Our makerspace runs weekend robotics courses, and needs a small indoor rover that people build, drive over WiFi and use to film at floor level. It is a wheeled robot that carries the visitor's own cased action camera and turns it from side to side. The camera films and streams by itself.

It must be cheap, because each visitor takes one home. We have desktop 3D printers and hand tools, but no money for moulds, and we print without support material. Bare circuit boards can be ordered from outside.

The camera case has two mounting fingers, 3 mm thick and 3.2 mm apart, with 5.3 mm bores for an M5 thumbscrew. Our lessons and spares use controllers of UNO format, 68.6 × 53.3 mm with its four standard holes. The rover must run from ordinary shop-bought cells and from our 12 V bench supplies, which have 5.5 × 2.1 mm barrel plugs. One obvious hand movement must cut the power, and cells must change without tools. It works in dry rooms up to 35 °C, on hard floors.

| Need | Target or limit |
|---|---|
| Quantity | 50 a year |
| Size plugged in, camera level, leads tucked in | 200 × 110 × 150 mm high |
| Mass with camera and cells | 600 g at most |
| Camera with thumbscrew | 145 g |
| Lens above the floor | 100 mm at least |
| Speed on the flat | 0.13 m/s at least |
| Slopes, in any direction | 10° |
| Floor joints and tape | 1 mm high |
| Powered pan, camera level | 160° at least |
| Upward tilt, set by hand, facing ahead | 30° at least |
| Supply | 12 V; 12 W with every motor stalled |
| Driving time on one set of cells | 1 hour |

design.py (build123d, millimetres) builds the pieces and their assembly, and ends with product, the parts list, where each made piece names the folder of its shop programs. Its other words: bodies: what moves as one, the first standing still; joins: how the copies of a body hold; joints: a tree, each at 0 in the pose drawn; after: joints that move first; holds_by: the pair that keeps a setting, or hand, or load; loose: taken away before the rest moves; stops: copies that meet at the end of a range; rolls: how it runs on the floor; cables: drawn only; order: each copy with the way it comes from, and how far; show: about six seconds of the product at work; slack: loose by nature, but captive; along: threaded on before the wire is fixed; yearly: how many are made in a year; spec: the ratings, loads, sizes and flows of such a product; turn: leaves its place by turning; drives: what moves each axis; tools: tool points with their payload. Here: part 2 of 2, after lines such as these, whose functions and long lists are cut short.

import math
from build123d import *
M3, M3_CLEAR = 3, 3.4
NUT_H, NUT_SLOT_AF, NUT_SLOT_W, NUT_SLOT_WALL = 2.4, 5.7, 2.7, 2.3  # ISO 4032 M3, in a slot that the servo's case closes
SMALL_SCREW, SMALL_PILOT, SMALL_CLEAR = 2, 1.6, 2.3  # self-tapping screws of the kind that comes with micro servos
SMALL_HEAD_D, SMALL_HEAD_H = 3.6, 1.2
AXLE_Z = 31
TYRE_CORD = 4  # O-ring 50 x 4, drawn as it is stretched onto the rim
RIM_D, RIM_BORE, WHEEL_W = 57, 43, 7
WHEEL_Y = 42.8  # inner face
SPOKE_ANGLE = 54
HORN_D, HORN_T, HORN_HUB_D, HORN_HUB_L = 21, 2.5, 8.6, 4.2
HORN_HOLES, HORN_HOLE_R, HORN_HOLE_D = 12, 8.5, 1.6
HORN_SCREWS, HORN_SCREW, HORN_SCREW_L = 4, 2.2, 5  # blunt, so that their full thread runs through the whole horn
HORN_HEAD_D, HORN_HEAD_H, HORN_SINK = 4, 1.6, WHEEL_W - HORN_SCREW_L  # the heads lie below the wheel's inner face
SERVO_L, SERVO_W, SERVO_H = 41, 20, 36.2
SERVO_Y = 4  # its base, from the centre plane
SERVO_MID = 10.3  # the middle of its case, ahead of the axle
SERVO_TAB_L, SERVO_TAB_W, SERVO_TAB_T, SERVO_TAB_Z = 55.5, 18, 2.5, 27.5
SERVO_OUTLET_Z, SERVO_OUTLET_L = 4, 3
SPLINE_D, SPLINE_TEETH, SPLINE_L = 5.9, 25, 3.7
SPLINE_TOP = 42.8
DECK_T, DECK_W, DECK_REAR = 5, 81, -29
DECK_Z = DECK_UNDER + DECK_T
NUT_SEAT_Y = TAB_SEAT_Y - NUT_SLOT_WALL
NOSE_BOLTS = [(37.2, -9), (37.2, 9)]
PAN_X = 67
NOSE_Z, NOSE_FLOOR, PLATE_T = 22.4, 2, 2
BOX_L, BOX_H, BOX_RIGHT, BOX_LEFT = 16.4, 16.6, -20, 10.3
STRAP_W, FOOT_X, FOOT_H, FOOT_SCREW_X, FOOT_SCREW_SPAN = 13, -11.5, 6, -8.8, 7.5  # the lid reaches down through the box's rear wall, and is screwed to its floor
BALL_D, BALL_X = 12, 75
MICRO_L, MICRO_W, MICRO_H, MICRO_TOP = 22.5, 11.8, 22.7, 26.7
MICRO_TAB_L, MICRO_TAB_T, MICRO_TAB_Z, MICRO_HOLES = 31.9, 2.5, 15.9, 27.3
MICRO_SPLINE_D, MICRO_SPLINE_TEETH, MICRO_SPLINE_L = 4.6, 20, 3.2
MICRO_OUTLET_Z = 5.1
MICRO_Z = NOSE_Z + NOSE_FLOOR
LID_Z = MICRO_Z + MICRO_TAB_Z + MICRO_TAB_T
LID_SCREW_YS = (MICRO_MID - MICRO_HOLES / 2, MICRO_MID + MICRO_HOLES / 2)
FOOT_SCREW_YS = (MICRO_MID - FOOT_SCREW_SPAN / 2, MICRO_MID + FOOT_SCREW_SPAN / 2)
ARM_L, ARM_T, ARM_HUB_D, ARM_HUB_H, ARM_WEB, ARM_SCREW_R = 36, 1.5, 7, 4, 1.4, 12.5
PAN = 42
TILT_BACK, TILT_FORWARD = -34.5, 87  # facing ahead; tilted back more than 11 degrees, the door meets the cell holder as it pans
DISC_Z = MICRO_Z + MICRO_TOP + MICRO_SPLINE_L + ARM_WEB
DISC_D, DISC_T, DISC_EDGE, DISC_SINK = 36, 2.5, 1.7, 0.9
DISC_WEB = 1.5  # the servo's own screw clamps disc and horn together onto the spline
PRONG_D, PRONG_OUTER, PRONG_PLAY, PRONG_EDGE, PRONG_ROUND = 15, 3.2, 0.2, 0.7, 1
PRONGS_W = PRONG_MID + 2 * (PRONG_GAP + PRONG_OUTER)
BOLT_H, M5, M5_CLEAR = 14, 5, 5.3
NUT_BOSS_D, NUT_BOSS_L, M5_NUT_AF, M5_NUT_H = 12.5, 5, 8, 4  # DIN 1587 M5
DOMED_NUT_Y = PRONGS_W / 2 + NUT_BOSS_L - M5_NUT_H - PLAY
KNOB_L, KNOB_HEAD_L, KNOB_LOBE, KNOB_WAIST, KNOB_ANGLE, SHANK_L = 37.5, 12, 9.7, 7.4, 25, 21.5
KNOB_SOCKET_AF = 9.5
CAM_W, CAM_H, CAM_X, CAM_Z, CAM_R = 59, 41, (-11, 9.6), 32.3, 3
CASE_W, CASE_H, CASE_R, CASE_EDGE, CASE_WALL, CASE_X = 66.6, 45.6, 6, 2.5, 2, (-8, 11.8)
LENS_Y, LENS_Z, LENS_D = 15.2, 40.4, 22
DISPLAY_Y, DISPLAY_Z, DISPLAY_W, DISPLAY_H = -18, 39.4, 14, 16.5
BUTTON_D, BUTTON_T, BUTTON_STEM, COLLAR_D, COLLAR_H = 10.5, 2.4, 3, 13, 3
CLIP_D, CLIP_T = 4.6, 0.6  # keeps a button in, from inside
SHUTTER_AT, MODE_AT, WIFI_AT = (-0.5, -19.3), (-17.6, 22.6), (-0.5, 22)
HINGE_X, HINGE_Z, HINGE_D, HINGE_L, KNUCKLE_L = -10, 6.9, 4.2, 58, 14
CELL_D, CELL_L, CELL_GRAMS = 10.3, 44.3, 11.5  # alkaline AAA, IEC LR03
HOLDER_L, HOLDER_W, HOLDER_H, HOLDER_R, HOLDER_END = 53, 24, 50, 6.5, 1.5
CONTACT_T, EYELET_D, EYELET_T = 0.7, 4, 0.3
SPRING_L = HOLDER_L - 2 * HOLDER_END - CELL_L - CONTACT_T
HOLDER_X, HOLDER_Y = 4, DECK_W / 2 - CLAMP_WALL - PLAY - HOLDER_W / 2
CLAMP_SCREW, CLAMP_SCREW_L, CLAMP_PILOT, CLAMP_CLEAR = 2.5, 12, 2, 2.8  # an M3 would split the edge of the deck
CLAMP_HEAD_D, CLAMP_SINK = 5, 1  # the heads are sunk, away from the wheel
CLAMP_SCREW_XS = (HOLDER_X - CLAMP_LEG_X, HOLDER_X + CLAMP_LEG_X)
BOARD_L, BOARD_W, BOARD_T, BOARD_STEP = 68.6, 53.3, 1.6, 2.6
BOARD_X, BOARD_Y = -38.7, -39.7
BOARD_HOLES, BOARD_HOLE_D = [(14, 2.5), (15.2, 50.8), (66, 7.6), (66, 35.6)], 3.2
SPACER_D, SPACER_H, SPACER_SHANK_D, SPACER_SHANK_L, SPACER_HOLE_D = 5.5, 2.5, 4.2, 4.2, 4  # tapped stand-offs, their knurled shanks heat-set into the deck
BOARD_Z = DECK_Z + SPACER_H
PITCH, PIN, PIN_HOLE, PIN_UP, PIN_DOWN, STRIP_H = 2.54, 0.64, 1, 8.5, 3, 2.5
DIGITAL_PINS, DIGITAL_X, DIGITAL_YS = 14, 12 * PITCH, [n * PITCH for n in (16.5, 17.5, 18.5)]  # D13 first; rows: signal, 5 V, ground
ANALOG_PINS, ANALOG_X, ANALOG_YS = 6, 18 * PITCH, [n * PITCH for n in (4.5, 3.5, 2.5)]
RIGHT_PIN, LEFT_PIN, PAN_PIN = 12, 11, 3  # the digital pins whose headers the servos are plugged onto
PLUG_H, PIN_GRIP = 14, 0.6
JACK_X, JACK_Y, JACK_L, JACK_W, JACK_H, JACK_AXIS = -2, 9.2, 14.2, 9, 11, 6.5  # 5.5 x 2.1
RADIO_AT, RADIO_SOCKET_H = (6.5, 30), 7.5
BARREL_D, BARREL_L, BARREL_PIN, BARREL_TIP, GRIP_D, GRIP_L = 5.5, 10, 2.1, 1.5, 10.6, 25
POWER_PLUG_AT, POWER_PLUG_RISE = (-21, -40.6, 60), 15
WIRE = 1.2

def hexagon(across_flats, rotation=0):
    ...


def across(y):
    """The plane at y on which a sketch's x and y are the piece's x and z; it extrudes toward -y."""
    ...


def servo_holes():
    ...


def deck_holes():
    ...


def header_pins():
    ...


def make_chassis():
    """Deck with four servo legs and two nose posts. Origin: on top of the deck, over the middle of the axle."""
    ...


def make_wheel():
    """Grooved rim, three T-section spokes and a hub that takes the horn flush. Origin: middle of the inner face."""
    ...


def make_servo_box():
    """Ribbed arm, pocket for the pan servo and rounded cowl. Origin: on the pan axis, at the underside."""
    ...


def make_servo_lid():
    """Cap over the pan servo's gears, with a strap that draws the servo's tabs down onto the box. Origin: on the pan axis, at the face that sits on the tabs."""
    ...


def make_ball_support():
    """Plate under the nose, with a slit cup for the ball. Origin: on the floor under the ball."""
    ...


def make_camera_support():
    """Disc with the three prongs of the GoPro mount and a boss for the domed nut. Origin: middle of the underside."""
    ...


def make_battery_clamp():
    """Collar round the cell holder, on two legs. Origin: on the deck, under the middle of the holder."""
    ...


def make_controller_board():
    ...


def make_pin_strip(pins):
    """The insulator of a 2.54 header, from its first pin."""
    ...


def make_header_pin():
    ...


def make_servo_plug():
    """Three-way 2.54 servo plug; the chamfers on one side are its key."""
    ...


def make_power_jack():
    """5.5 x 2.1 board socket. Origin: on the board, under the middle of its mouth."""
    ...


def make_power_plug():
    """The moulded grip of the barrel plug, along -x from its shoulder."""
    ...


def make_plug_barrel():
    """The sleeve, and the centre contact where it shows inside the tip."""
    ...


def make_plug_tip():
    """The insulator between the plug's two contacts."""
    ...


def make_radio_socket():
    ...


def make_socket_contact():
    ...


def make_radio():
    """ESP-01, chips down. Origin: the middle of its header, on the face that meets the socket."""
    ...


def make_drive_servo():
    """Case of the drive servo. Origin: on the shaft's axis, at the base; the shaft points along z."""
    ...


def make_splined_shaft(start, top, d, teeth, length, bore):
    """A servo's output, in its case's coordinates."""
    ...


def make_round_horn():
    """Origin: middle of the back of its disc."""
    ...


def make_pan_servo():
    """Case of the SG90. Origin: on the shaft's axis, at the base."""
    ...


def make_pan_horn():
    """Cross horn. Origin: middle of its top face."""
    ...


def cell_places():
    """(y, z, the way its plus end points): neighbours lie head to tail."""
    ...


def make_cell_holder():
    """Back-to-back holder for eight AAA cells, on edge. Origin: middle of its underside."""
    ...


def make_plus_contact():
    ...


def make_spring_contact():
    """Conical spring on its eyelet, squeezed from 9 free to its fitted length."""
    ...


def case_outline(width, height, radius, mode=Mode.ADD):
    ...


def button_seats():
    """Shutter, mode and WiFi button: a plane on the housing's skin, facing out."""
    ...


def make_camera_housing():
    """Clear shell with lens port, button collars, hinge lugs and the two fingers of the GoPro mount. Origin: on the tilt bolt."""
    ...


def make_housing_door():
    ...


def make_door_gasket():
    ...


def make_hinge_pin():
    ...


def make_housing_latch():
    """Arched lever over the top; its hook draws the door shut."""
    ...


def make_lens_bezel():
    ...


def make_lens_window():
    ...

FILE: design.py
def make_housing_button():
    with BuildPart() as button:
        with BuildSketch(Plane.XY.offset(COLLAR_H)):
            Circle(BUTTON_D / 2)
        extrude(amount=BUTTON_T)
        fillet(button.edges().filter_by(GeomType.CIRCLE).sort_by(Axis.Z)[-1], 0.6)
        with BuildSketch(Plane.XY.offset(COLLAR_H)):
            Circle(BUTTON_STEM / 2)
        extrude(amount=-COLLAR_H - CASE_WALL)
        with BuildSketch(Plane.XY.offset(-CASE_WALL)):
            Circle(CLIP_D / 2)
        extrude(amount=CLIP_T)
    return button.part


def make_camera_body():
    """The camera behind its face plate, with its lens barrel and the door of its sockets."""
    with BuildPart() as camera:
        with BuildSketch(Plane.YZ.offset(CAM_X[0])):
            case_outline(CAM_W, CAM_H, CAM_R)
        extrude(amount=CAM_X[1] - 2.5 - CAM_X[0])
        chamfer(camera.faces().sort_by(Axis.X)[0].edges(), 0.5)
        with BuildSketch(Plane.XY.offset(LENS_Z)):
            Polygon(*[(CAM_X[1] + x, LENS_Y + r) for x, r in ((-2.5, 0), (8.6, 0), (8.3, 3), (7.4, 5.5), (7.4, 7), (9, 8.5), (9, LENS_D / 2 - 1), (8, LENS_D / 2), (-2.5, LENS_D / 2))], align=None)
        revolve(axis=Axis((0, LENS_Y, LENS_Z), (1, 0, 0)))
        with BuildSketch(across(CAM_W / 2)):
            with Locations((-1.5, CAM_Z - 4)):
                RectangleRounded(13, 28, 1.5)
                RectangleRounded(12, 27, 1, mode=Mode.SUBTRACT)
        extrude(amount=0.4, mode=Mode.SUBTRACT)
    return camera.part


def make_camera_face():
    with BuildPart() as face:
        with BuildSketch(Plane.YZ.offset(CAM_X[1])):
            case_outline(CAM_W, CAM_H, CAM_R)
        extrude(amount=-2.5)
        fillet(face.faces().sort_by(Axis.X)[-1].edges(), 0.8)
        with BuildSketch(Plane.YZ.offset(CAM_X[1])):
            with Locations((LENS_Y, LENS_Z)):
                Circle(LENS_D / 2)
            with Locations((DISPLAY_Y, DISPLAY_Z)):
                RectangleRounded(DISPLAY_W, DISPLAY_H, 1.2)
        extrude(amount=-2.5, mode=Mode.SUBTRACT)
        with BuildSketch(Plane.YZ.offset(CAM_X[1])):  # rims of the mode button and the status lamp
            for (y, z), d in ((MODE_AT, 12), ((-7, 20), 5)):
                with Locations((y, z)):
                    Circle(d / 2)
                    Circle(d / 2 - 0.5, mode=Mode.SUBTRACT)
        extrude(amount=-0.4, mode=Mode.SUBTRACT)
    return face.part


def make_camera_display():
    with BuildPart() as display:
        with BuildSketch(Plane.YZ.offset(CAM_X[1] - 2.5)):
            with Locations((DISPLAY_Y, DISPLAY_Z)):
                RectangleRounded(DISPLAY_W, DISPLAY_H, 1.2)
        extrude(amount=2.2)
    return display.part


def make_thumbscrew():
    """Long GoPro thumbscrew, M5. Origin: its shoulder; the shank points to -z."""
    neck = KNOB_L - KNOB_HEAD_L
    with BuildPart() as screw:
        with BuildSketch(Plane.XZ):
            with BuildLine():
                Polyline((5.9, neck), (0, neck), (0, -SHANK_L), (M5 / 2 - 0.5, -SHANK_L), (M5 / 2, 0.5 - SHANK_L), (M5 / 2, 0), (5.5, 0), (5.5, 1.5))
                Spline((5.5, 1.5), (4.4, 14), (4.7, 20), (5.9, neck))
            make_face()
        revolve(axis=Axis.Z)
        for z, grown in ((neck, 0), (neck + 1.5, 0.38), (neck + 4, 0.7), (neck + 8, 0.93), (KNOB_L, 1)):  # four lobes
            with BuildSketch(Plane.XY.offset(z)):
                with BuildLine():
                    lobe = ((0, KNOB_LOBE), (13, KNOB_LOBE - 0.8), (28, KNOB_WAIST + 0.4), (45, KNOB_WAIST), (62, KNOB_WAIST + 0.4), (77, KNOB_LOBE - 0.8))
                    Spline(*[Vector(5.7 + grown * (r - 5.7), 0).rotate(Axis.Z, 90 * k + a) for k in range(4) for a, r in lobe], periodic=True)
                make_face()
        loft()
        with BuildSketch(Plane.XY.offset(KNOB_L)):
            hexagon(KNOB_SOCKET_AF)
        extrude(amount=-8, mode=Mode.SUBTRACT)
    return screw.part


# ---------------------------------------------------------------- standard parts
def make_screw(d, length, head_d, head_h, key=0.0, crown=0.3):
    """Origin under the head, the shank along -z; a hexagon socket of that key, or a cross recess."""
    with BuildPart() as screw:
        Cylinder(head_d / 2, head_h, align=(Align.CENTER, Align.CENTER, Align.MIN))
        fillet(screw.edges().filter_by(GeomType.CIRCLE).sort_by(Axis.Z)[-1], crown)
        Cylinder(d / 2, length, align=(Align.CENTER, Align.CENTER, Align.MAX))
        chamfer(screw.edges().filter_by(GeomType.CIRCLE).sort_by(Axis.Z)[0], 0.12 * d)
        with BuildSketch(Plane.XY.offset(head_h)):
            if key:
                hexagon(key)
            else:
                Rectangle(0.55 * head_d, 0.14 * head_d)
                Rectangle(0.14 * head_d, 0.55 * head_d)
        extrude(amount=-0.55 * head_h, mode=Mode.SUBTRACT)
    return screw.part


def make_nut(d=M3, across_flats=5.5, height=NUT_H):
    with BuildPart() as nut:
        Cylinder(across_flats * 0.58, height, align=(Align.CENTER, Align.CENTER, Align.MIN))
        chamfer(nut.edges().filter_by(GeomType.CIRCLE), across_flats * 0.075)
        with BuildSketch():
            hexagon(across_flats)
            Circle(d / 2, mode=Mode.SUBTRACT)
        extrude(amount=height, mode=Mode.INTERSECT)
    return nut.part


def make_domed_nut():
    with BuildPart() as nut:
        add(make_nut(M5, M5_NUT_AF, M5_NUT_H))
        with BuildSketch(Plane.XZ):
            with BuildLine():
                Polyline((0, 10), (0, 6), (M5 / 2, 6), (M5 / 2, 4), (3.8, 4), (3.8, 6.2))
                RadiusArc((3.8, 6.2), (0, 10), -3.8)
            make_face()
        revolve(axis=Axis.Z)
    return nut.part


def make_spacer():
    """Origin under its collar; the knurled shank points to -z."""
    with BuildPart() as spacer:
        Cylinder(SPACER_D / 2, SPACER_H, align=(Align.CENTER, Align.CENTER, Align.MIN))
        Cylinder(SPACER_SHANK_D / 2, SPACER_SHANK_L, align=(Align.CENTER, Align.CENTER, Align.MAX))
        chamfer(spacer.edges().filter_by(GeomType.CIRCLE).sort_by(Axis.Z)[0], 0.3)
        Hole(M3 / 2)
    return spacer.part


def make_cell():
    with BuildPart() as cell:
        Cylinder(CELL_D / 2, CELL_L - 1.2, align=(Align.CENTER, Align.CENTER, Align.MIN))
        chamfer(cell.edges().filter_by(GeomType.CIRCLE), 0.45)
        Cylinder(1.85, CELL_L, align=(Align.CENTER, Align.CENTER, Align.MIN))
    return cell.part


def make_tyre():
    with BuildPart() as tyre:
        Torus(AXLE_Z - TYRE_CORD / 2, TYRE_CORD / 2)
    return tyre.part


def make_ball():
    with BuildPart() as ball:
        Sphere(BALL_D / 2)
    return ball.part


# ---------------------------------------------------------------- places
def facing(at, way, x_dir=(1, 0, 0)):
    """Puts a piece at a point, its z along way."""
    return Plane(at, x_dir=x_dir, z_dir=way).location


SIDES = (-1, 1)  # right, left
servo_at = [facing((0, s * SERVO_Y, AXLE_Z), (0, s, 0)) for s in SIDES]
wheel_at = [facing((0, s * WHEEL_Y, AXLE_Z), (0, s, 0)) * Rot(Z=SPOKE_ANGLE) for s in SIDES]
horn_at = [w * Pos(Z=WHEEL_W - HORN_T) for w in wheel_at]
board_at = Pos(BOARD_X, BOARD_Y, BOARD_Z + BOARD_T)
holder_at = Pos(HOLDER_X, HOLDER_Y, DECK_Z)
micro_at = Pos(PAN_X, 0, MICRO_Z)
disc_at = Pos(PAN_X, 0, DISC_Z) * Rot(Z=PAN)
bolt_at = disc_at * Pos(Z=BOLT_H)
camera_at = bolt_at * Pos(Y=PRONG_PLAY / 2)  # as clamped: the fingers bear on the middle and the left prong, and the right one springs in
power_plug_at = Pos(*POWER_PLUG_AT) * Rot(Y=-POWER_PLUG_RISE)
servo_plug_at = [board_at * Pos(DIGITAL_X + (DIGITAL_PINS - 1 - pin) * PITCH, DIGITAL_YS[1], STRIP_H) for pin in (RIGHT_PIN, LEFT_PIN, PAN_PIN)]
radio_at = board_at * Pos(*RADIO_AT, -BOARD_T) * Rot(Z=180)
inner_end = HOLDER_L / 2 - HOLDER_END
cell_at = [holder_at * facing((way * (SPRING_L - inner_end), y, z), (way, 0, 0), (0, 1, 0)) for y, z, way in cell_places()]
BLACK_CELLS, BLUE_CELLS = (0, 2, 3, 6, 7), (1, 4, 5)

if __name__ == "__main__":
    wheel, tyre, horn, servo, cell, nut = make_wheel(), make_tyre(), make_round_horn(), make_drive_servo(), make_cell(), make_nut()
    drive_shaft = make_splined_shaft(SERVO_TAB_Z - 2, SPLINE_TOP, SPLINE_D, SPLINE_TEETH, SPLINE_L, 2.4)
    pan_shaft = make_splined_shaft(MICRO_TAB_Z + 2, MICRO_TOP + MICRO_SPLINE_L, MICRO_SPLINE_D, MICRO_SPLINE_TEETH, MICRO_SPLINE_L, SMALL_PILOT)
    servo_screw, board_screw, nose_bolt = (make_screw(M3, length, 5.5, 3, key=2.5) for length in (12, 8, 30))
    clamp_screw, hub_screw = make_screw(CLAMP_SCREW, CLAMP_SCREW_L, CLAMP_HEAD_D, 1.6, key=1.5, crown=1.3), make_screw(M3, 8, 5.6, 1.6, crown=0.9)
    horn_screw = make_screw(HORN_SCREW, HORN_SCREW_L, HORN_HEAD_D, HORN_HEAD_H, crown=0.7)
    small_screw, disc_screw = (make_screw(SMALL_SCREW, length, SMALL_HEAD_D, SMALL_HEAD_H, crown=0.6) for length in (7, 4))
    long_strip, short_strip, pin, plug, spacer = make_pin_strip(DIGITAL_PINS), make_pin_strip(ANALOG_PINS), make_header_pin(), make_servo_plug(), make_spacer()
    spring, contact, sleeve, button = make_spring_contact(), make_plus_contact(), make_socket_contact(), make_housing_button()
    assembly = Compound(children=[
        Pos(Z=DECK_Z) * make_chassis(),  # Chassis-1
        *[at * servo for at in servo_at],  # Drive servo
        *[at * Rot(Z=SPOKE_ANGLE) * drive_shaft for at in servo_at],  # Drive servo shaft
        *[at * Pos(x, y, SERVO_TAB_Z + SERVO_TAB_T) * servo_screw for at in servo_at for x, y in servo_holes()],  # Servo screw
        *[at * Pos(x, y, NUT_SEAT_Y - SERVO_Y) * Rot(X=180) * nut for at in servo_at for x, y in servo_holes()],  # Servo nut
        *[at * wheel for at in wheel_at],  # Wheel
        *[at * Pos(Z=WHEEL_W / 2) * tyre for at in wheel_at],  # Tyre
        *[at * horn for at in horn_at],  # Round horn
        *[at * hole * Pos(Z=HORN_SINK) * Rot(X=180) * horn_screw for at in wheel_at for hole in PolarLocations(HORN_HOLE_R, HORN_SCREWS)],  # Horn screw
        *[at * Pos(Z=1) * hub_screw for at in horn_at],  # Hub screw
        Pos(PAN_X, 0, NOSE_Z) * make_servo_box(),  # Servo box-1
        Pos(BALL_X, 0, 0) * make_ball_support(),  # Ball support-1
        Pos(BALL_X, 0, BALL_D / 2) * make_ball(),  # Caster ball-1
        *[facing((x, y, NOSE_Z - PLATE_T), (0, 0, -1)) * nose_bolt for x, y in NOSE_BOLTS],  # Nose bolt
        *[Pos(x, y, DECK_Z) * nut for x, y in NOSE_BOLTS],  # Nose nut
        micro_at * make_pan_servo(),  # Pan servo-1
        micro_at * Rot(Z=PAN) * pan_shaft,  # Pan servo shaft-1
        Pos(PAN_X, 0, LID_Z) * make_servo_lid(),  # Servo lid-1
        *[micro_at * facing(at, (0, 0, -1)) * small_screw for at in [(0, y, MICRO_TAB_Z) for y in LID_SCREW_YS] + [(FOOT_SCREW_X, y, -NOSE_FLOOR) for y in FOOT_SCREW_YS]],  # Lid screw
        disc_at * make_pan_horn(),  # Pan horn-1
        disc_at * Pos(Z=DISC_WEB) * small_screw,  # Pan horn screw-1
        disc_at * make_camera_support(),  # Camera support-1
        *[disc_at * Pos(s * ARM_SCREW_R, 0, DISC_T - DISC_SINK) * disc_screw for s in SIDES],  # Disc screw
        bolt_at * facing((0, -PRONGS_W / 2, 0), (0, -1, 0)) * Rot(Z=KNOB_ANGLE) * make_thumbscrew(),  # Thumbscrew-1
        bolt_at * facing((0, DOMED_NUT_Y, 0), (0, 1, 0)) * Rot(Z=30) * make_domed_nut(),  # Domed nut-1
        camera_at * make_camera_housing(),  # Camera housing-1
        camera_at * make_housing_door(),  # Housing door-1
        camera_at * make_door_gasket(),  # Door gasket-1
        camera_at * Pos(HINGE_X, 0, HINGE_Z) * make_hinge_pin(),  # Hinge pin-1
        camera_at * make_housing_latch(),  # Housing latch-1
        camera_at * make_lens_bezel(),  # Lens bezel-1
        camera_at * make_lens_window(),  # Lens window-1
        *[camera_at * seat.location * button for seat in button_seats()],  # Housing button
        camera_at * make_camera_body(),  # Camera body-1
        camera_at * make_camera_face(),  # Camera face-1
        camera_at * make_camera_display(),  # Camera display-1
        holder_at * make_cell_holder(),  # Cell holder-1
        *[at * Pos(Z=-SPRING_L) * spring for at in cell_at],  # Spring contact
        *[at * Pos(Z=CELL_L + CONTACT_T) * Rot(X=180) * contact for at in cell_at],  # Plus contact
        *[cell_at[k] * cell for k in BLACK_CELLS],  # Black cell
        *[cell_at[k] * cell for k in BLUE_CELLS],  # Blue cell
        holder_at * make_battery_clamp(),  # Battery clamp-1
        *[facing((x, DECK_W / 2 - CLAMP_SINK, DECK_Z - DECK_T / 2), (0, 1, 0)) * clamp_screw for x in CLAMP_SCREW_XS],  # Clamp screw
        board_at * Pos(Z=-BOARD_T) * make_controller_board(),  # Controller board-1
        *[Pos(x, y, DECK_Z) * spacer for x, y in deck_holes()],  # Board spacer
        *[board_at * Pos(x, y) * board_screw for x, y in BOARD_HOLES],  # Board screw
        board_at * Pos(DIGITAL_X, DIGITAL_YS[0]) * long_strip,  # Digital signal strip-1
        board_at * Pos(DIGITAL_X, DIGITAL_YS[1]) * long_strip,  # Digital supply strip-1
        board_at * Pos(DIGITAL_X, DIGITAL_YS[2]) * long_strip,  # Digital ground strip-1
        board_at * Pos(ANALOG_X, ANALOG_YS[0]) * short_strip,  # Analog signal strip-1
        board_at * Pos(ANALOG_X, ANALOG_YS[1]) * short_strip,  # Analog supply strip-1
        board_at * Pos(ANALOG_X, ANALOG_YS[2]) * short_strip,  # Analog ground strip-1
        *[board_at * Pos(x, y) * pin for x, y in header_pins()],  # Header pin
        *[at * plug for at in servo_plug_at],  # Servo plug
        board_at * Pos(JACK_X, JACK_Y) * make_power_jack(),  # Power jack-1
        radio_at * make_radio_socket(),  # Radio socket-1
        *[radio_at * at * sleeve for at in GridLocations(PITCH, PITCH, 2, 4)],  # Socket contact
        radio_at * Pos(Z=-RADIO_SOCKET_H) * make_radio(),  # WiFi module-1
        power_plug_at * make_power_plug(),  # Power plug-1
        power_plug_at * make_plug_barrel(),  # Plug barrel-1
        power_plug_at * make_plug_tip(),  # Plug tip-1
    ])


# ---------------------------------------------------------------- product
def copies(name, numbers):
    return [f"{name}-{k}" for k in (range(1, numbers + 1) if isinstance(numbers, int) else numbers)]


def horn_screws(wheel):
    return copies("Horn screw", HORN_SCREWS * wheel)[-HORN_SCREWS:]


def point(place, x=0.0, y=0.0, z=0.0):
    return list((place * Pos(x, y, z)).position)


def way(place, x, y, z):
    return list(Vector(point(place, x, y, z)) - place.position)


def printed(folder, colour):
    return {"folder": folder, "material": "PLA", "finish": f"{colour} plastic"}


def bought(name, finish, material, grams, **more):
    return {"bought": name, "finish": finish, "material": material, "grams": grams, **more}


def thread(d, pitch, length):
    return {"threads": [{"male": True, "d": d, "pitch": pitch, "from": [0, 0, 0], "to": [0, 0, -length]}]}


def lead(colours, route, start, end, bodies=("frame", "frame")):
    """Wires side by side along a route; start and end: from one wire to the next at its two ends."""
    route = [Vector(p) for p in route]
    ways = [(route[min(k + 1, len(route) - 1)] - route[max(k - 1, 0)]).normalized() for k in range(len(route))]
    sides = [Vector(start).normalized()]
    for along in ways[1:]:
        sides.append((sides[-1] - along * sides[-1].dot(along)).normalized())
    twist = math.degrees(math.atan2(sides[-1].cross(Vector(end)).dot(ways[-1]), sides[-1].dot(Vector(end))))
    steps = [side.rotate(Axis((0, 0, 0), along), twist * k / (len(route) - 1)) * WIRE for k, (side, along) in enumerate(zip(sides, ways))]
    steps[0], steps[-1] = Vector(start), Vector(end)
    return [{"d": WIRE, "finish": f"{colour} plastic",
             "through": [[bodies[k >= len(route) - 2], list(p + step * (n - (len(colours) - 1) / 2)), list(along)] for k, (p, step, along) in enumerate(zip(route, steps, ways))]}
            for n, colour in enumerate(colours)]


YELLOW, BLUE = "#eeb040", "#78a9cf"
DRIVE_SERVO = "continuous-rotation servo SM-S4303R, 4.8 to 6 V, 0.34 N m, ball-raced output"
PAN_SERVO = "micro servo SG90 with potentiometer, 4.8 to 6 V, 0.16 N m"
CAMERA = "GoPro HERO3 action camera in its housing, with its own cell and WiFi"
HOLDER = "holder for 8 AAA cells in series, 12 V 1.1 Ah, with lead"
HEADER = "2.54 pin header, 3 A"
SOCKET = "2 x 4 socket strip 2.54, surface-mount, 3 A"
POWER_PLUG = "barrel plug 5.5 x 2.1 on the holder's lead, 2 A"
CAMERA_PARTS = ["Camera housing-1", "Housing door-1", "Door gasket-1", "Hinge pin-1", "Housing latch-1", "Lens bezel-1", "Lens window-1", *copies("Housing button", 3), "Camera body-1", "Camera face-1", "Camera display-1"]
PLUG_PARTS = ["Power plug-1", "Plug barrel-1", "Plug tip-1"]
STRIPS = [f"{kind} {row} strip-1" for kind in ("Digital", "Analog") for row in ("signal", "supply", "ground")]
PINS = copies("Header pin", len(header_pins()))
SLEEVES = copies("Socket contact", 8)
FIRST_PINS = PINS[:3 * DIGITAL_PINS:DIGITAL_PINS] + PINS[3 * DIGITAL_PINS::ANALOG_PINS]
CELLS = copies("Black cell", len(BLACK_CELLS)) + copies("Blue cell", len(BLUE_CELLS))
CELL_SIDES = [cell_places()[k][0] for k in BLACK_CELLS + BLUE_CELLS]
UP, DOWN = [0, 0, 1], [0, 0, -1]
BOLT_WAY = way(camera_at, 0, 1, 0)

outlet = [point(at, SERVO_MID - SERVO_L / 2 - SERVO_OUTLET_L, 0, SERVO_OUTLET_Z) for at in servo_at]
plug_top = [point(at, z=PLUG_H) for at in servo_plug_at]
over_plug = [point(at, z=PLUG_H + 4) for at in servo_plug_at]
right_route = [outlet[0], (-21, -9.5, 30), (-38, -14, 24), (-54, -18, 23.5), (-68, -21, 28), (-78, -22, 33), (-86, -21, 42), (-94, -20, 52), (-94, -16, 64), (-92, -9, 79), (-92, 2, 90), (-89, 13, 94),
               (-79, 16, 96), (-68, 19, 99), (-57, 18, 99), (-46, 14, 94), (-36, 12, 91), (-25, 9, 89), (-17, 7, 83), (-9, 5, 77), over_plug[0], plug_top[0]]
left_route = [outlet[1], (-21, 6, 30), (-34, -2, 26), (-47, -9, 24), (-59, -14, 27), (-67, -18, 33), (-75, -19, 41), (-83, -18, 50), (-89, -17, 60), (-87, -13, 77), (-85, -7, 91), (-81, 1, 99),
              (-77, 9, 103), (-70, 15, 106), (-61, 16, 105), (-50, 16, 101), (-37, 15, 96), (-25, 11, 93), (-15, 8, 86), (-7, 5, 79), over_plug[1], plug_top[1]]
pan_route = [point(micro_at, 0, MICRO_W / 2, MICRO_OUTLET_Z), point(micro_at, 0, BOX_LEFT + 1, MICRO_OUTLET_Z), (65, 17, 32), (60, 19, 41), (53, 16, 52), (44, 13, 60), (34, 12.4, 63), (22, 12.4, 63.2), (8, 10, 66.5),
             (-3, 9.8, 68.5), (-23, 10.4, 70), (-35, 13, 72), (-42, 18, 78), (-45, 24, 87), (-44, 27, 97), (-38, 25, 104), (-31, 18, 106), (-24, 11, 103), (-11, 5, 95), (-3, 5, 89), (6, 5, 84), (13, 5, 77.5),
             over_plug[2], plug_top[2]]
supply_route = [point(holder_at, -HOLDER_L / 2, 0, HOLDER_H - 9), (-27, 26, 87), (-36, 24, 91), (-49, 21, 94), (-61, 21, 95), (-75, 21, 98), (-86, 15, 98), (-90, -2, 93), (-90, -15, 81), (-86, -22, 71),
                (-83, -28, 62), (-78, -35, 56), (-68, -40, 53), (-59, -40, 51), point(power_plug_at, -GRIP_L - 5), point(power_plug_at, -GRIP_L)]

jack_mouth = Vector(point(board_at, JACK_X, JACK_Y, JACK_AXIS))
swing_axis = (Vector(way(power_plug_at, 1, 0, 0)) + Vector(1, 0, 0)).normalized()
plug_home = (jack_mouth - Vector(POWER_PLUG_AT)).dot(swing_axis) / swing_axis.X
swing_at = (Vector(POWER_PLUG_AT) + jack_mouth - Vector(plug_home, 0, 0)) / 2
PLUG_BACK = -34

product = {
    "name": "GoProBot WiFi camera-carrying wheeled robot",
    "yearly": 50,
    "pieces": {
        "Chassis": printed("chassis", YELLOW),
        "Servo box": printed("servo_box", YELLOW),
        "Servo lid": printed("servo_lid", YELLOW),
        "Ball support": printed("ball_support", BLUE),
        "Camera support": printed("camera_support", BLUE),
        "Battery clamp": printed("battery_clamp", BLUE),
        "Wheel": printed("wheel", BLUE),
        "Controller board": {"folder": "controller_board", "material": "FR4", "finish": "white plastic"},
        "Tyre": bought("O-ring 50 x 4, NBR 70, stretched onto the rim", "black rubber", "rubber NBR", 2.6),
        "Caster ball": bought("glass marble 12", "clear", "glass", 2.3),
        "Drive servo": bought(DRIVE_SERVO, "black plastic", "ABS", 39),
        "Drive servo shaft": bought(DRIVE_SERVO, "white plastic", "acetal (POM)", 2),
        "Round horn": bought("round servo horn 21, 25 teeth", "black plastic", "PA6", 1.2),
        "Pan servo": bought(PAN_SERVO, "#2a2a8c plastic", "PC", 8.5),
        "Pan servo shaft": bought(PAN_SERVO, "white plastic", "acetal (POM)", 0.5),
        "Pan horn": bought("cross horn 36 x 19 for micro servos, 20 teeth", "white plastic", "PA6", 0.4),
        "Servo screw": {"bought": "ISO4762 M3x12", "finish": "zinc steel"},
        "Board screw": {"bought": "ISO4762 M3x8", "finish": "zinc steel"},
        "Nose bolt": {"bought": "ISO4762 M3x30", "finish": "zinc steel"},
        "Clamp screw": bought("thread-forming button head screw 2.5 x 12 for plastics", "zinc steel", "steel", 0.5, **thread(CLAMP_SCREW, -1.1, CLAMP_SCREW_L)),
        **{name: {"bought": "ISO4032 M3"} for name in ("Servo nut", "Nose nut")},
        "Horn screw": bought("thread-forming pan head screw 2.2 x 5 for plastics, blunt", "blackened steel", "steel", 0.2, **thread(HORN_SCREW, -0.8, HORN_SCREW_L)),
        "Hub screw": bought("servo horn screw 3 x 8, self-tapping", "blackened steel", "steel", 0.6, **thread(M3, -1, 8)),
        "Lid screw": bought("servo mounting screw 2 x 7, self-tapping", "zinc steel", "steel", 0.2, **thread(SMALL_SCREW, -0.7, 7)),
        "Pan horn screw": bought("servo horn screw 2 x 7, self-tapping", "zinc steel", "steel", 0.2, **thread(SMALL_SCREW, -0.7, 7)),
        "Disc screw": bought("pan head screw 2 x 4, self-tapping", "zinc steel", "steel", 0.15, **thread(SMALL_SCREW, -0.7, 4)),
        "Board spacer": bought("knurled heat-set stand-off M3 x 2.5 for plastics", "brass", "brass C360", 0.6,
                               threads=[{"male": False, "d": M3, "pitch": 0.5, "from": [0, 0, SPACER_H], "to": [0, 0, -SPACER_SHANK_L]}]),
        "Thumbscrew": bought("GoPro long thumbscrew M5, steel in a moulded knob", "black plastic", "stainless steel 304", 9, **thread(M5, 0.8, SHANK_L)),  # the knob is plastic
        "Domed nut": {"bought": "DIN1587 M5"},
        "Camera housing": bought(CAMERA, "clear", "PC", 26),
        "Housing door": bought(CAMERA, "clear", "PC", 12),
        "Door gasket": bought(CAMERA, "white plastic", "silicone", 2),
        "Hinge pin": bought(CAMERA, "stainless steel 304", "stainless steel 304", 1.5),

        "Housing latch": bought(CAMERA, "#2c2a2e plastic", "PC", 8),
        "Lens bezel": bought(CAMERA, "black plastic", "PC", 4),
        "Lens window": bought(CAMERA, "clear", "glass", 2),
        "Housing button": bought(CAMERA, "stainless steel 304", "stainless steel 304", 1.8),
        "Camera body": bought(CAMERA, "#2e2c30 plastic", "PC", 67),
        "Camera face": bought(CAMERA, "#b9b9bc paint", "PC", 5),
        "Camera display": bought(CAMERA, "#5f6b62 plastic", "glass", 2),
        "Cell holder": bought(HOLDER, "black plastic", "PP", 12),
        "Spring contact": bought(HOLDER, "nickel", "spring steel", 0.25),
        "Plus contact": bought(HOLDER, "nickel", "brass C260", 0.1),
        "Black cell": {"bought": "CELL AAA", "finish": "#262424 paint", "grams": CELL_GRAMS},
        "Blue cell": {"bought": "CELL AAA", "finish": "#2060b0 paint", "grams": CELL_GRAMS},
        **{f"{kind} {row} strip": bought(HEADER, f"{colour} plastic", "PBT-GF30", grams)
           for kind, grams in (("Digital", 0.3), ("Analog", 0.1)) for row, colour in (("signal", "#e0b030"), ("supply", "#c03038"), ("ground", "black"))},
        "Header pin": bought(HEADER, "nickel", "brass C260", 0.04),
        "Servo plug": bought("three-way servo plug on the servo's lead, 3 A", "black plastic", "PA6", 0.5),
        "Power jack": bought("barrel jack 5.5 x 2.1 for boards, 2.5 A", "black plastic", "PBT-GF30", 1.5),
        "Radio socket": bought(SOCKET, "black plastic", "PBT-GF30", 0.3),
        "Socket contact": bought(SOCKET, "nickel", "brass C260", 0.04),
        "WiFi module": bought("ESP8266 ESP-01 serial WiFi module, 3.3 V 0.7 W", "#20408c paint", "FR4", 1.5),
        "Power plug": bought(POWER_PLUG, "black rubber", "PVC", 3),
        "Plug barrel": bought(POWER_PLUG, "nickel", "brass C260", 1.5),
        "Plug tip": bought(POWER_PLUG, "black plastic", "acetal (POM)", 0.05),
    },
    "bodies": {
        "frame": ["Chassis-1"],
        **{name: [f"{piece}-{k}" for piece in ("Wheel", "Tyre", "Round horn", "Drive servo shaft", "Hub screw")] + horn_screws(k) for k, name in ((1, "right wheel"), (2, "left wheel"))},
        "pan head": ["Camera support-1", "Pan servo shaft-1", "Pan horn-1", "Pan horn screw-1", *copies("Disc screw", 2), "Thumbscrew-1", "Domed nut-1"],
        "camera": CAMERA_PARTS,
        "ball": ["Caster ball-1"],
        "plug": PLUG_PARTS,
    },
    "joins": [
        ["Cell holder-1", "Chassis-1", "rests"],
        ["Cell holder-1", "Battery clamp-1", "press"],  # a firm pull lifts it out for a change of cells
        *[[spacer, "Chassis-1", "press"] for spacer in copies("Board spacer", 4)],  # pressed in hot, down to the collar
        ["Pan servo-1", "Servo box-1", "press"],
        ["Domed nut-1", "Camera support-1", "press"],
        ["Caster ball-1", "Ball support-1", "snap"],
        *[[cell, "Cell holder-1", "snap"] for cell in CELLS],
        *[[f"Tyre-{k}", f"Wheel-{k}", "snap"] for k in (1, 2)],  # stretched over the rim, and held by its own tension
        *[[part, "Controller board-1", "solder"] for part in (*PINS, *SLEEVES, "Power jack-1")],
        *[[strip, pin, "press"] for strip, pin in zip(STRIPS, FIRST_PINS)],
        # Module and plugs are held by their sprung contacts, and pull off by hand
        *[["WiFi module-1", sleeve, "press"] for sleeve in SLEEVES],
        *[[f"Servo plug-{k + 1}", f"Header pin-{DIGITAL_PINS * (row + 1) - pin}", "press"] for k, pin in enumerate((RIGHT_PIN, LEFT_PIN, PAN_PIN)) for row in range(3)],
    ],
    "joints": [
        *[{"name": name, "type": "hinge", "on": "frame", "moves": name, "at": [0, s * WHEEL_Y, AXLE_Z], "axis": [0, 1, 0]} for s, name in zip(SIDES, ("right wheel", "left wheel"))],
        {"name": "pan", "type": "hinge", "on": "frame", "moves": "pan head", "at": point(disc_at), "axis": UP, "range": [-90 - PAN, 90 - PAN]},
        {"name": "tilt", "type": "hinge", "on": "pan head", "moves": "camera", "at": point(camera_at), "axis": BOLT_WAY, "range": [TILT_BACK, TILT_FORWARD], "after": {"pan": -PAN}, "holds_by": ["Camera support-1", "Camera housing-1"]},
        {"name": "caster", "type": "ball", "on": "frame", "moves": "ball", "at": [BALL_X, 0, BALL_D / 2], "axis": UP, "slack": True},
        {"name": "plug", "type": "turn-slide", "on": "frame", "moves": "plug", "at": list(swing_at), "axis": [1, 0, 0], "about": list(swing_axis), "loose": True,
         "range": {"slide": [PLUG_BACK, 0], "turn": [0, 180]}, "after": {"plug.slide": PLUG_BACK}},
    ],
    "stops": [
        {"joint": "tilt", "at": TILT_BACK, "between": ["Housing door-1", "Cell holder-1"]},
        {"joint": "tilt", "at": TILT_FORWARD, "between": ["Camera housing-1", "Disc screw-2"]},
    ],
    "drives": [  # peak: the servos' stall torque on 5 V; rated: a third of it, as their makers give none
        *[{"joint": name, "by": [f"Drive servo-{k}", f"Drive servo shaft-{k}"], "rated": 0.11, "peak": 0.34, "speed": 280} for k, name in ((1, "right wheel"), (2, "left wheel"))],
        {"joint": "pan", "by": ["Pan servo-1", "Pan servo shaft-1"], "rated": 0.05, "peak": 0.16, "speed": 600},
    ],
    "tools": [{"on": "Camera support-1", "at": point(camera_at), "payload_kg": 0.145}],
    "rolls": {"along": [1, 0, 0], "wheels": [["right wheel", "Tyre-1"], ["left wheel", "Tyre-2"]]},
    # Rails
    #   12 V, about 1 A if all servos stall: eight AAA cells in series; cables 10 and 11 to the barrel plug, jack J1 and fuse F2 (1.5 A). Pulling the plug is the switch and the stop.
    #   5 V, 3 A: step-down converter U3, from 12 V only; the three servos (2 A if all stall).
    #   5 V for the logic, 0.5 A: from the servos' rail through diode D6, or from USB, which D6 keeps from the servos; processor and USB bridge.
    #   3.3 V, 0.6 A: regulator U4, from the logic's 5 V; the WiFi module (0.2 A), which sits in socket J10, sends on D2 and listens to D4.
    # Motors: each servo holds its own driver, and takes pulse, 5 V and ground from header J8 (3 A a pin).
    #   right wheel: D12, cables 1 to 3.  left wheel: D11, cables 4 to 6.  pan: D3, cables 7 to 9; its potentiometer closes the loop inside it.
    # The camera runs on its own cell and streams its video over its own WiFi, so no cable crosses the pan or tilt axis.
    "cables": [
        *lead(("white", "#c02838", "black"), right_route, (0, 0, WIRE), (0, PITCH, 0)),
        *lead(("white", "#c02838", "black"), left_route, (0, 0, WIRE), (0, PITCH, 0)),
        *lead(("#f08a30", "#c83028", "#5a3424"), pan_route, (WIRE, 0, 0), (0, PITCH, 0)),
        *lead(("black", "black"), supply_route, (0, WIRE, 0), (0, WIRE, 0), ("frame", "plug")),
    ],
    "order": [  # the plugs come on the leads of their servos and of the cell holder; they are listed where they are laid or plugged in
        {"put": ["Chassis-1"]},
        {"put": copies("Board spacer", 4), "from": UP, "travel": 10},
        {"group": "controller", "steps": [
            {"put": ["Controller board-1"]},
            {"put": STRIPS + PINS, "from": UP, "travel": 10},
            {"put": ["Power jack-1"], "from": UP, "travel": 10},
            {"put": ["Radio socket-1", *SLEEVES], "from": DOWN, "travel": 10}]},
        {"put": ["@controller"], "from": UP, "travel": 20},
        {"put": copies("Board screw", 4), "from": UP, "travel": 20},
        *[step for k, s in enumerate(SIDES) for step in (
            {"put": copies("Servo nut", (4 * k + 1, 4 * k + 2)), "path": [[10, 0, 0], [0, s * 20, 0]]},
            {"put": copies("Servo nut", (4 * k + 3, 4 * k + 4)), "path": [[-10, 0, 0], [0, s * 20, 0]]},
            {"put": [f"Drive servo-{k + 1}", f"Drive servo shaft-{k + 1}"], "from": DOWN, "travel": 30},
            {"put": copies("Servo screw", range(4 * k + 1, 4 * k + 5)), "from": [0, s, 0], "travel": 20})],
        {"put": ["Servo box-1"], "from": DOWN, "travel": 25},
        {"put": ["Ball support-1"], "from": DOWN, "travel": 10},
        {"put": copies("Nose bolt", 2), "from": DOWN, "travel": 35},
        {"put": copies("Nose nut", 2), "from": UP, "travel": 15},
        {"put": ["Caster ball-1"], "from": DOWN, "travel": 15},
        {"group": "pan drive", "steps": [
            {"put": ["Pan servo-1", "Pan servo shaft-1"]},
            {"put": ["Servo lid-1"], "from": UP, "travel": 15},
            {"put": copies("Lid screw", 2), "from": DOWN, "travel": 25}]},
        {"put": ["@pan drive"], "from": UP, "travel": 25},
        {"put": copies("Lid screw", (3, 4)), "from": DOWN, "travel": 15},
        {"put": ["Battery clamp-1"], "from": UP, "travel": 40},
        {"put": copies("Clamp screw", 2), "from": [0, 1, 0], "travel": 20},
        {"group": "battery", "steps": [
            {"put": ["Cell holder-1", *copies("Spring contact", 8), *copies("Plus contact", 8)]},
            *[{"put": [cell for cell, y in zip(CELLS, CELL_SIDES) if y * s > 0], "from": [0, s, 0], "travel": 15} for s in SIDES]]},
        {"put": ["@battery"], "from": UP, "travel": 35},
        *[step for k, s in enumerate(SIDES, 1) for step in (
            {"group": f"wheel {k}", "steps": [
                {"put": [f"Wheel-{k}"]},
                {"put": [f"Round horn-{k}"], "from": [0, s, 0], "travel": 10},
                {"put": horn_screws(k), "from": [0, -s, 0], "travel": 10},
                {"put": [f"Tyre-{k}"], "from": [0, s, 0], "travel": 10}]},
            {"put": [f"@wheel {k}"], "from": [0, s, 0], "travel": 15},
            {"put": [f"Hub screw-{k}"], "from": [0, s, 0], "travel": 12})],
        {"group": "camera mount", "steps": [
            {"put": ["Camera support-1"]},
            {"put": ["Domed nut-1"], "from": BOLT_WAY, "travel": 8},
            {"put": ["Pan horn-1"], "from": DOWN, "travel": 10},
            {"put": copies("Disc screw", 2), "from": UP, "travel": 25}]},
        {"put": ["@camera mount"], "from": UP, "travel": 10},
        {"put": ["Pan horn screw-1"], "from": UP, "travel": 30},
        {"put": ["WiFi module-1"], "from": DOWN, "travel": 30},
        *[{"put": [plug], "from": UP, "travel": 12} for plug in copies("Servo plug", 3)],
        {"put": CAMERA_PARTS, "from": UP, "travel": 25},
        {"put": ["Thumbscrew-1"], "from": [-v for v in BOLT_WAY], "travel": 25},
        {"put": PLUG_PARTS, "from": UP, "travel": 20},
    ],
    "show": [
        {"move": {"plug.slide": PLUG_BACK}, "seconds": 0.3},
        {"move": {"plug.turn": 180}, "seconds": 0.3},
        {"move": {"plug.slide": plug_home}, "seconds": 0.3},
        {"move": {"pan": -PAN}, "seconds": 0.4},
        {"move": {"tilt": 25}, "seconds": 0.4},
        {"move": {"tilt": 0}, "seconds": 0.4},
        {"move": {"roll": 180}, "seconds": 1.3, "steady": True},
        {"move": {"pan": -90 - PAN}, "seconds": 0.7},
        {"move": {"pan": 90 - PAN}, "seconds": 1.2},
        {"move": {"pan": 0, "roll": 0}, "seconds": 1.3, "steady": True},
    ],
    "spec": {"grams": 510, "volts": 12, "watts": 12},
}
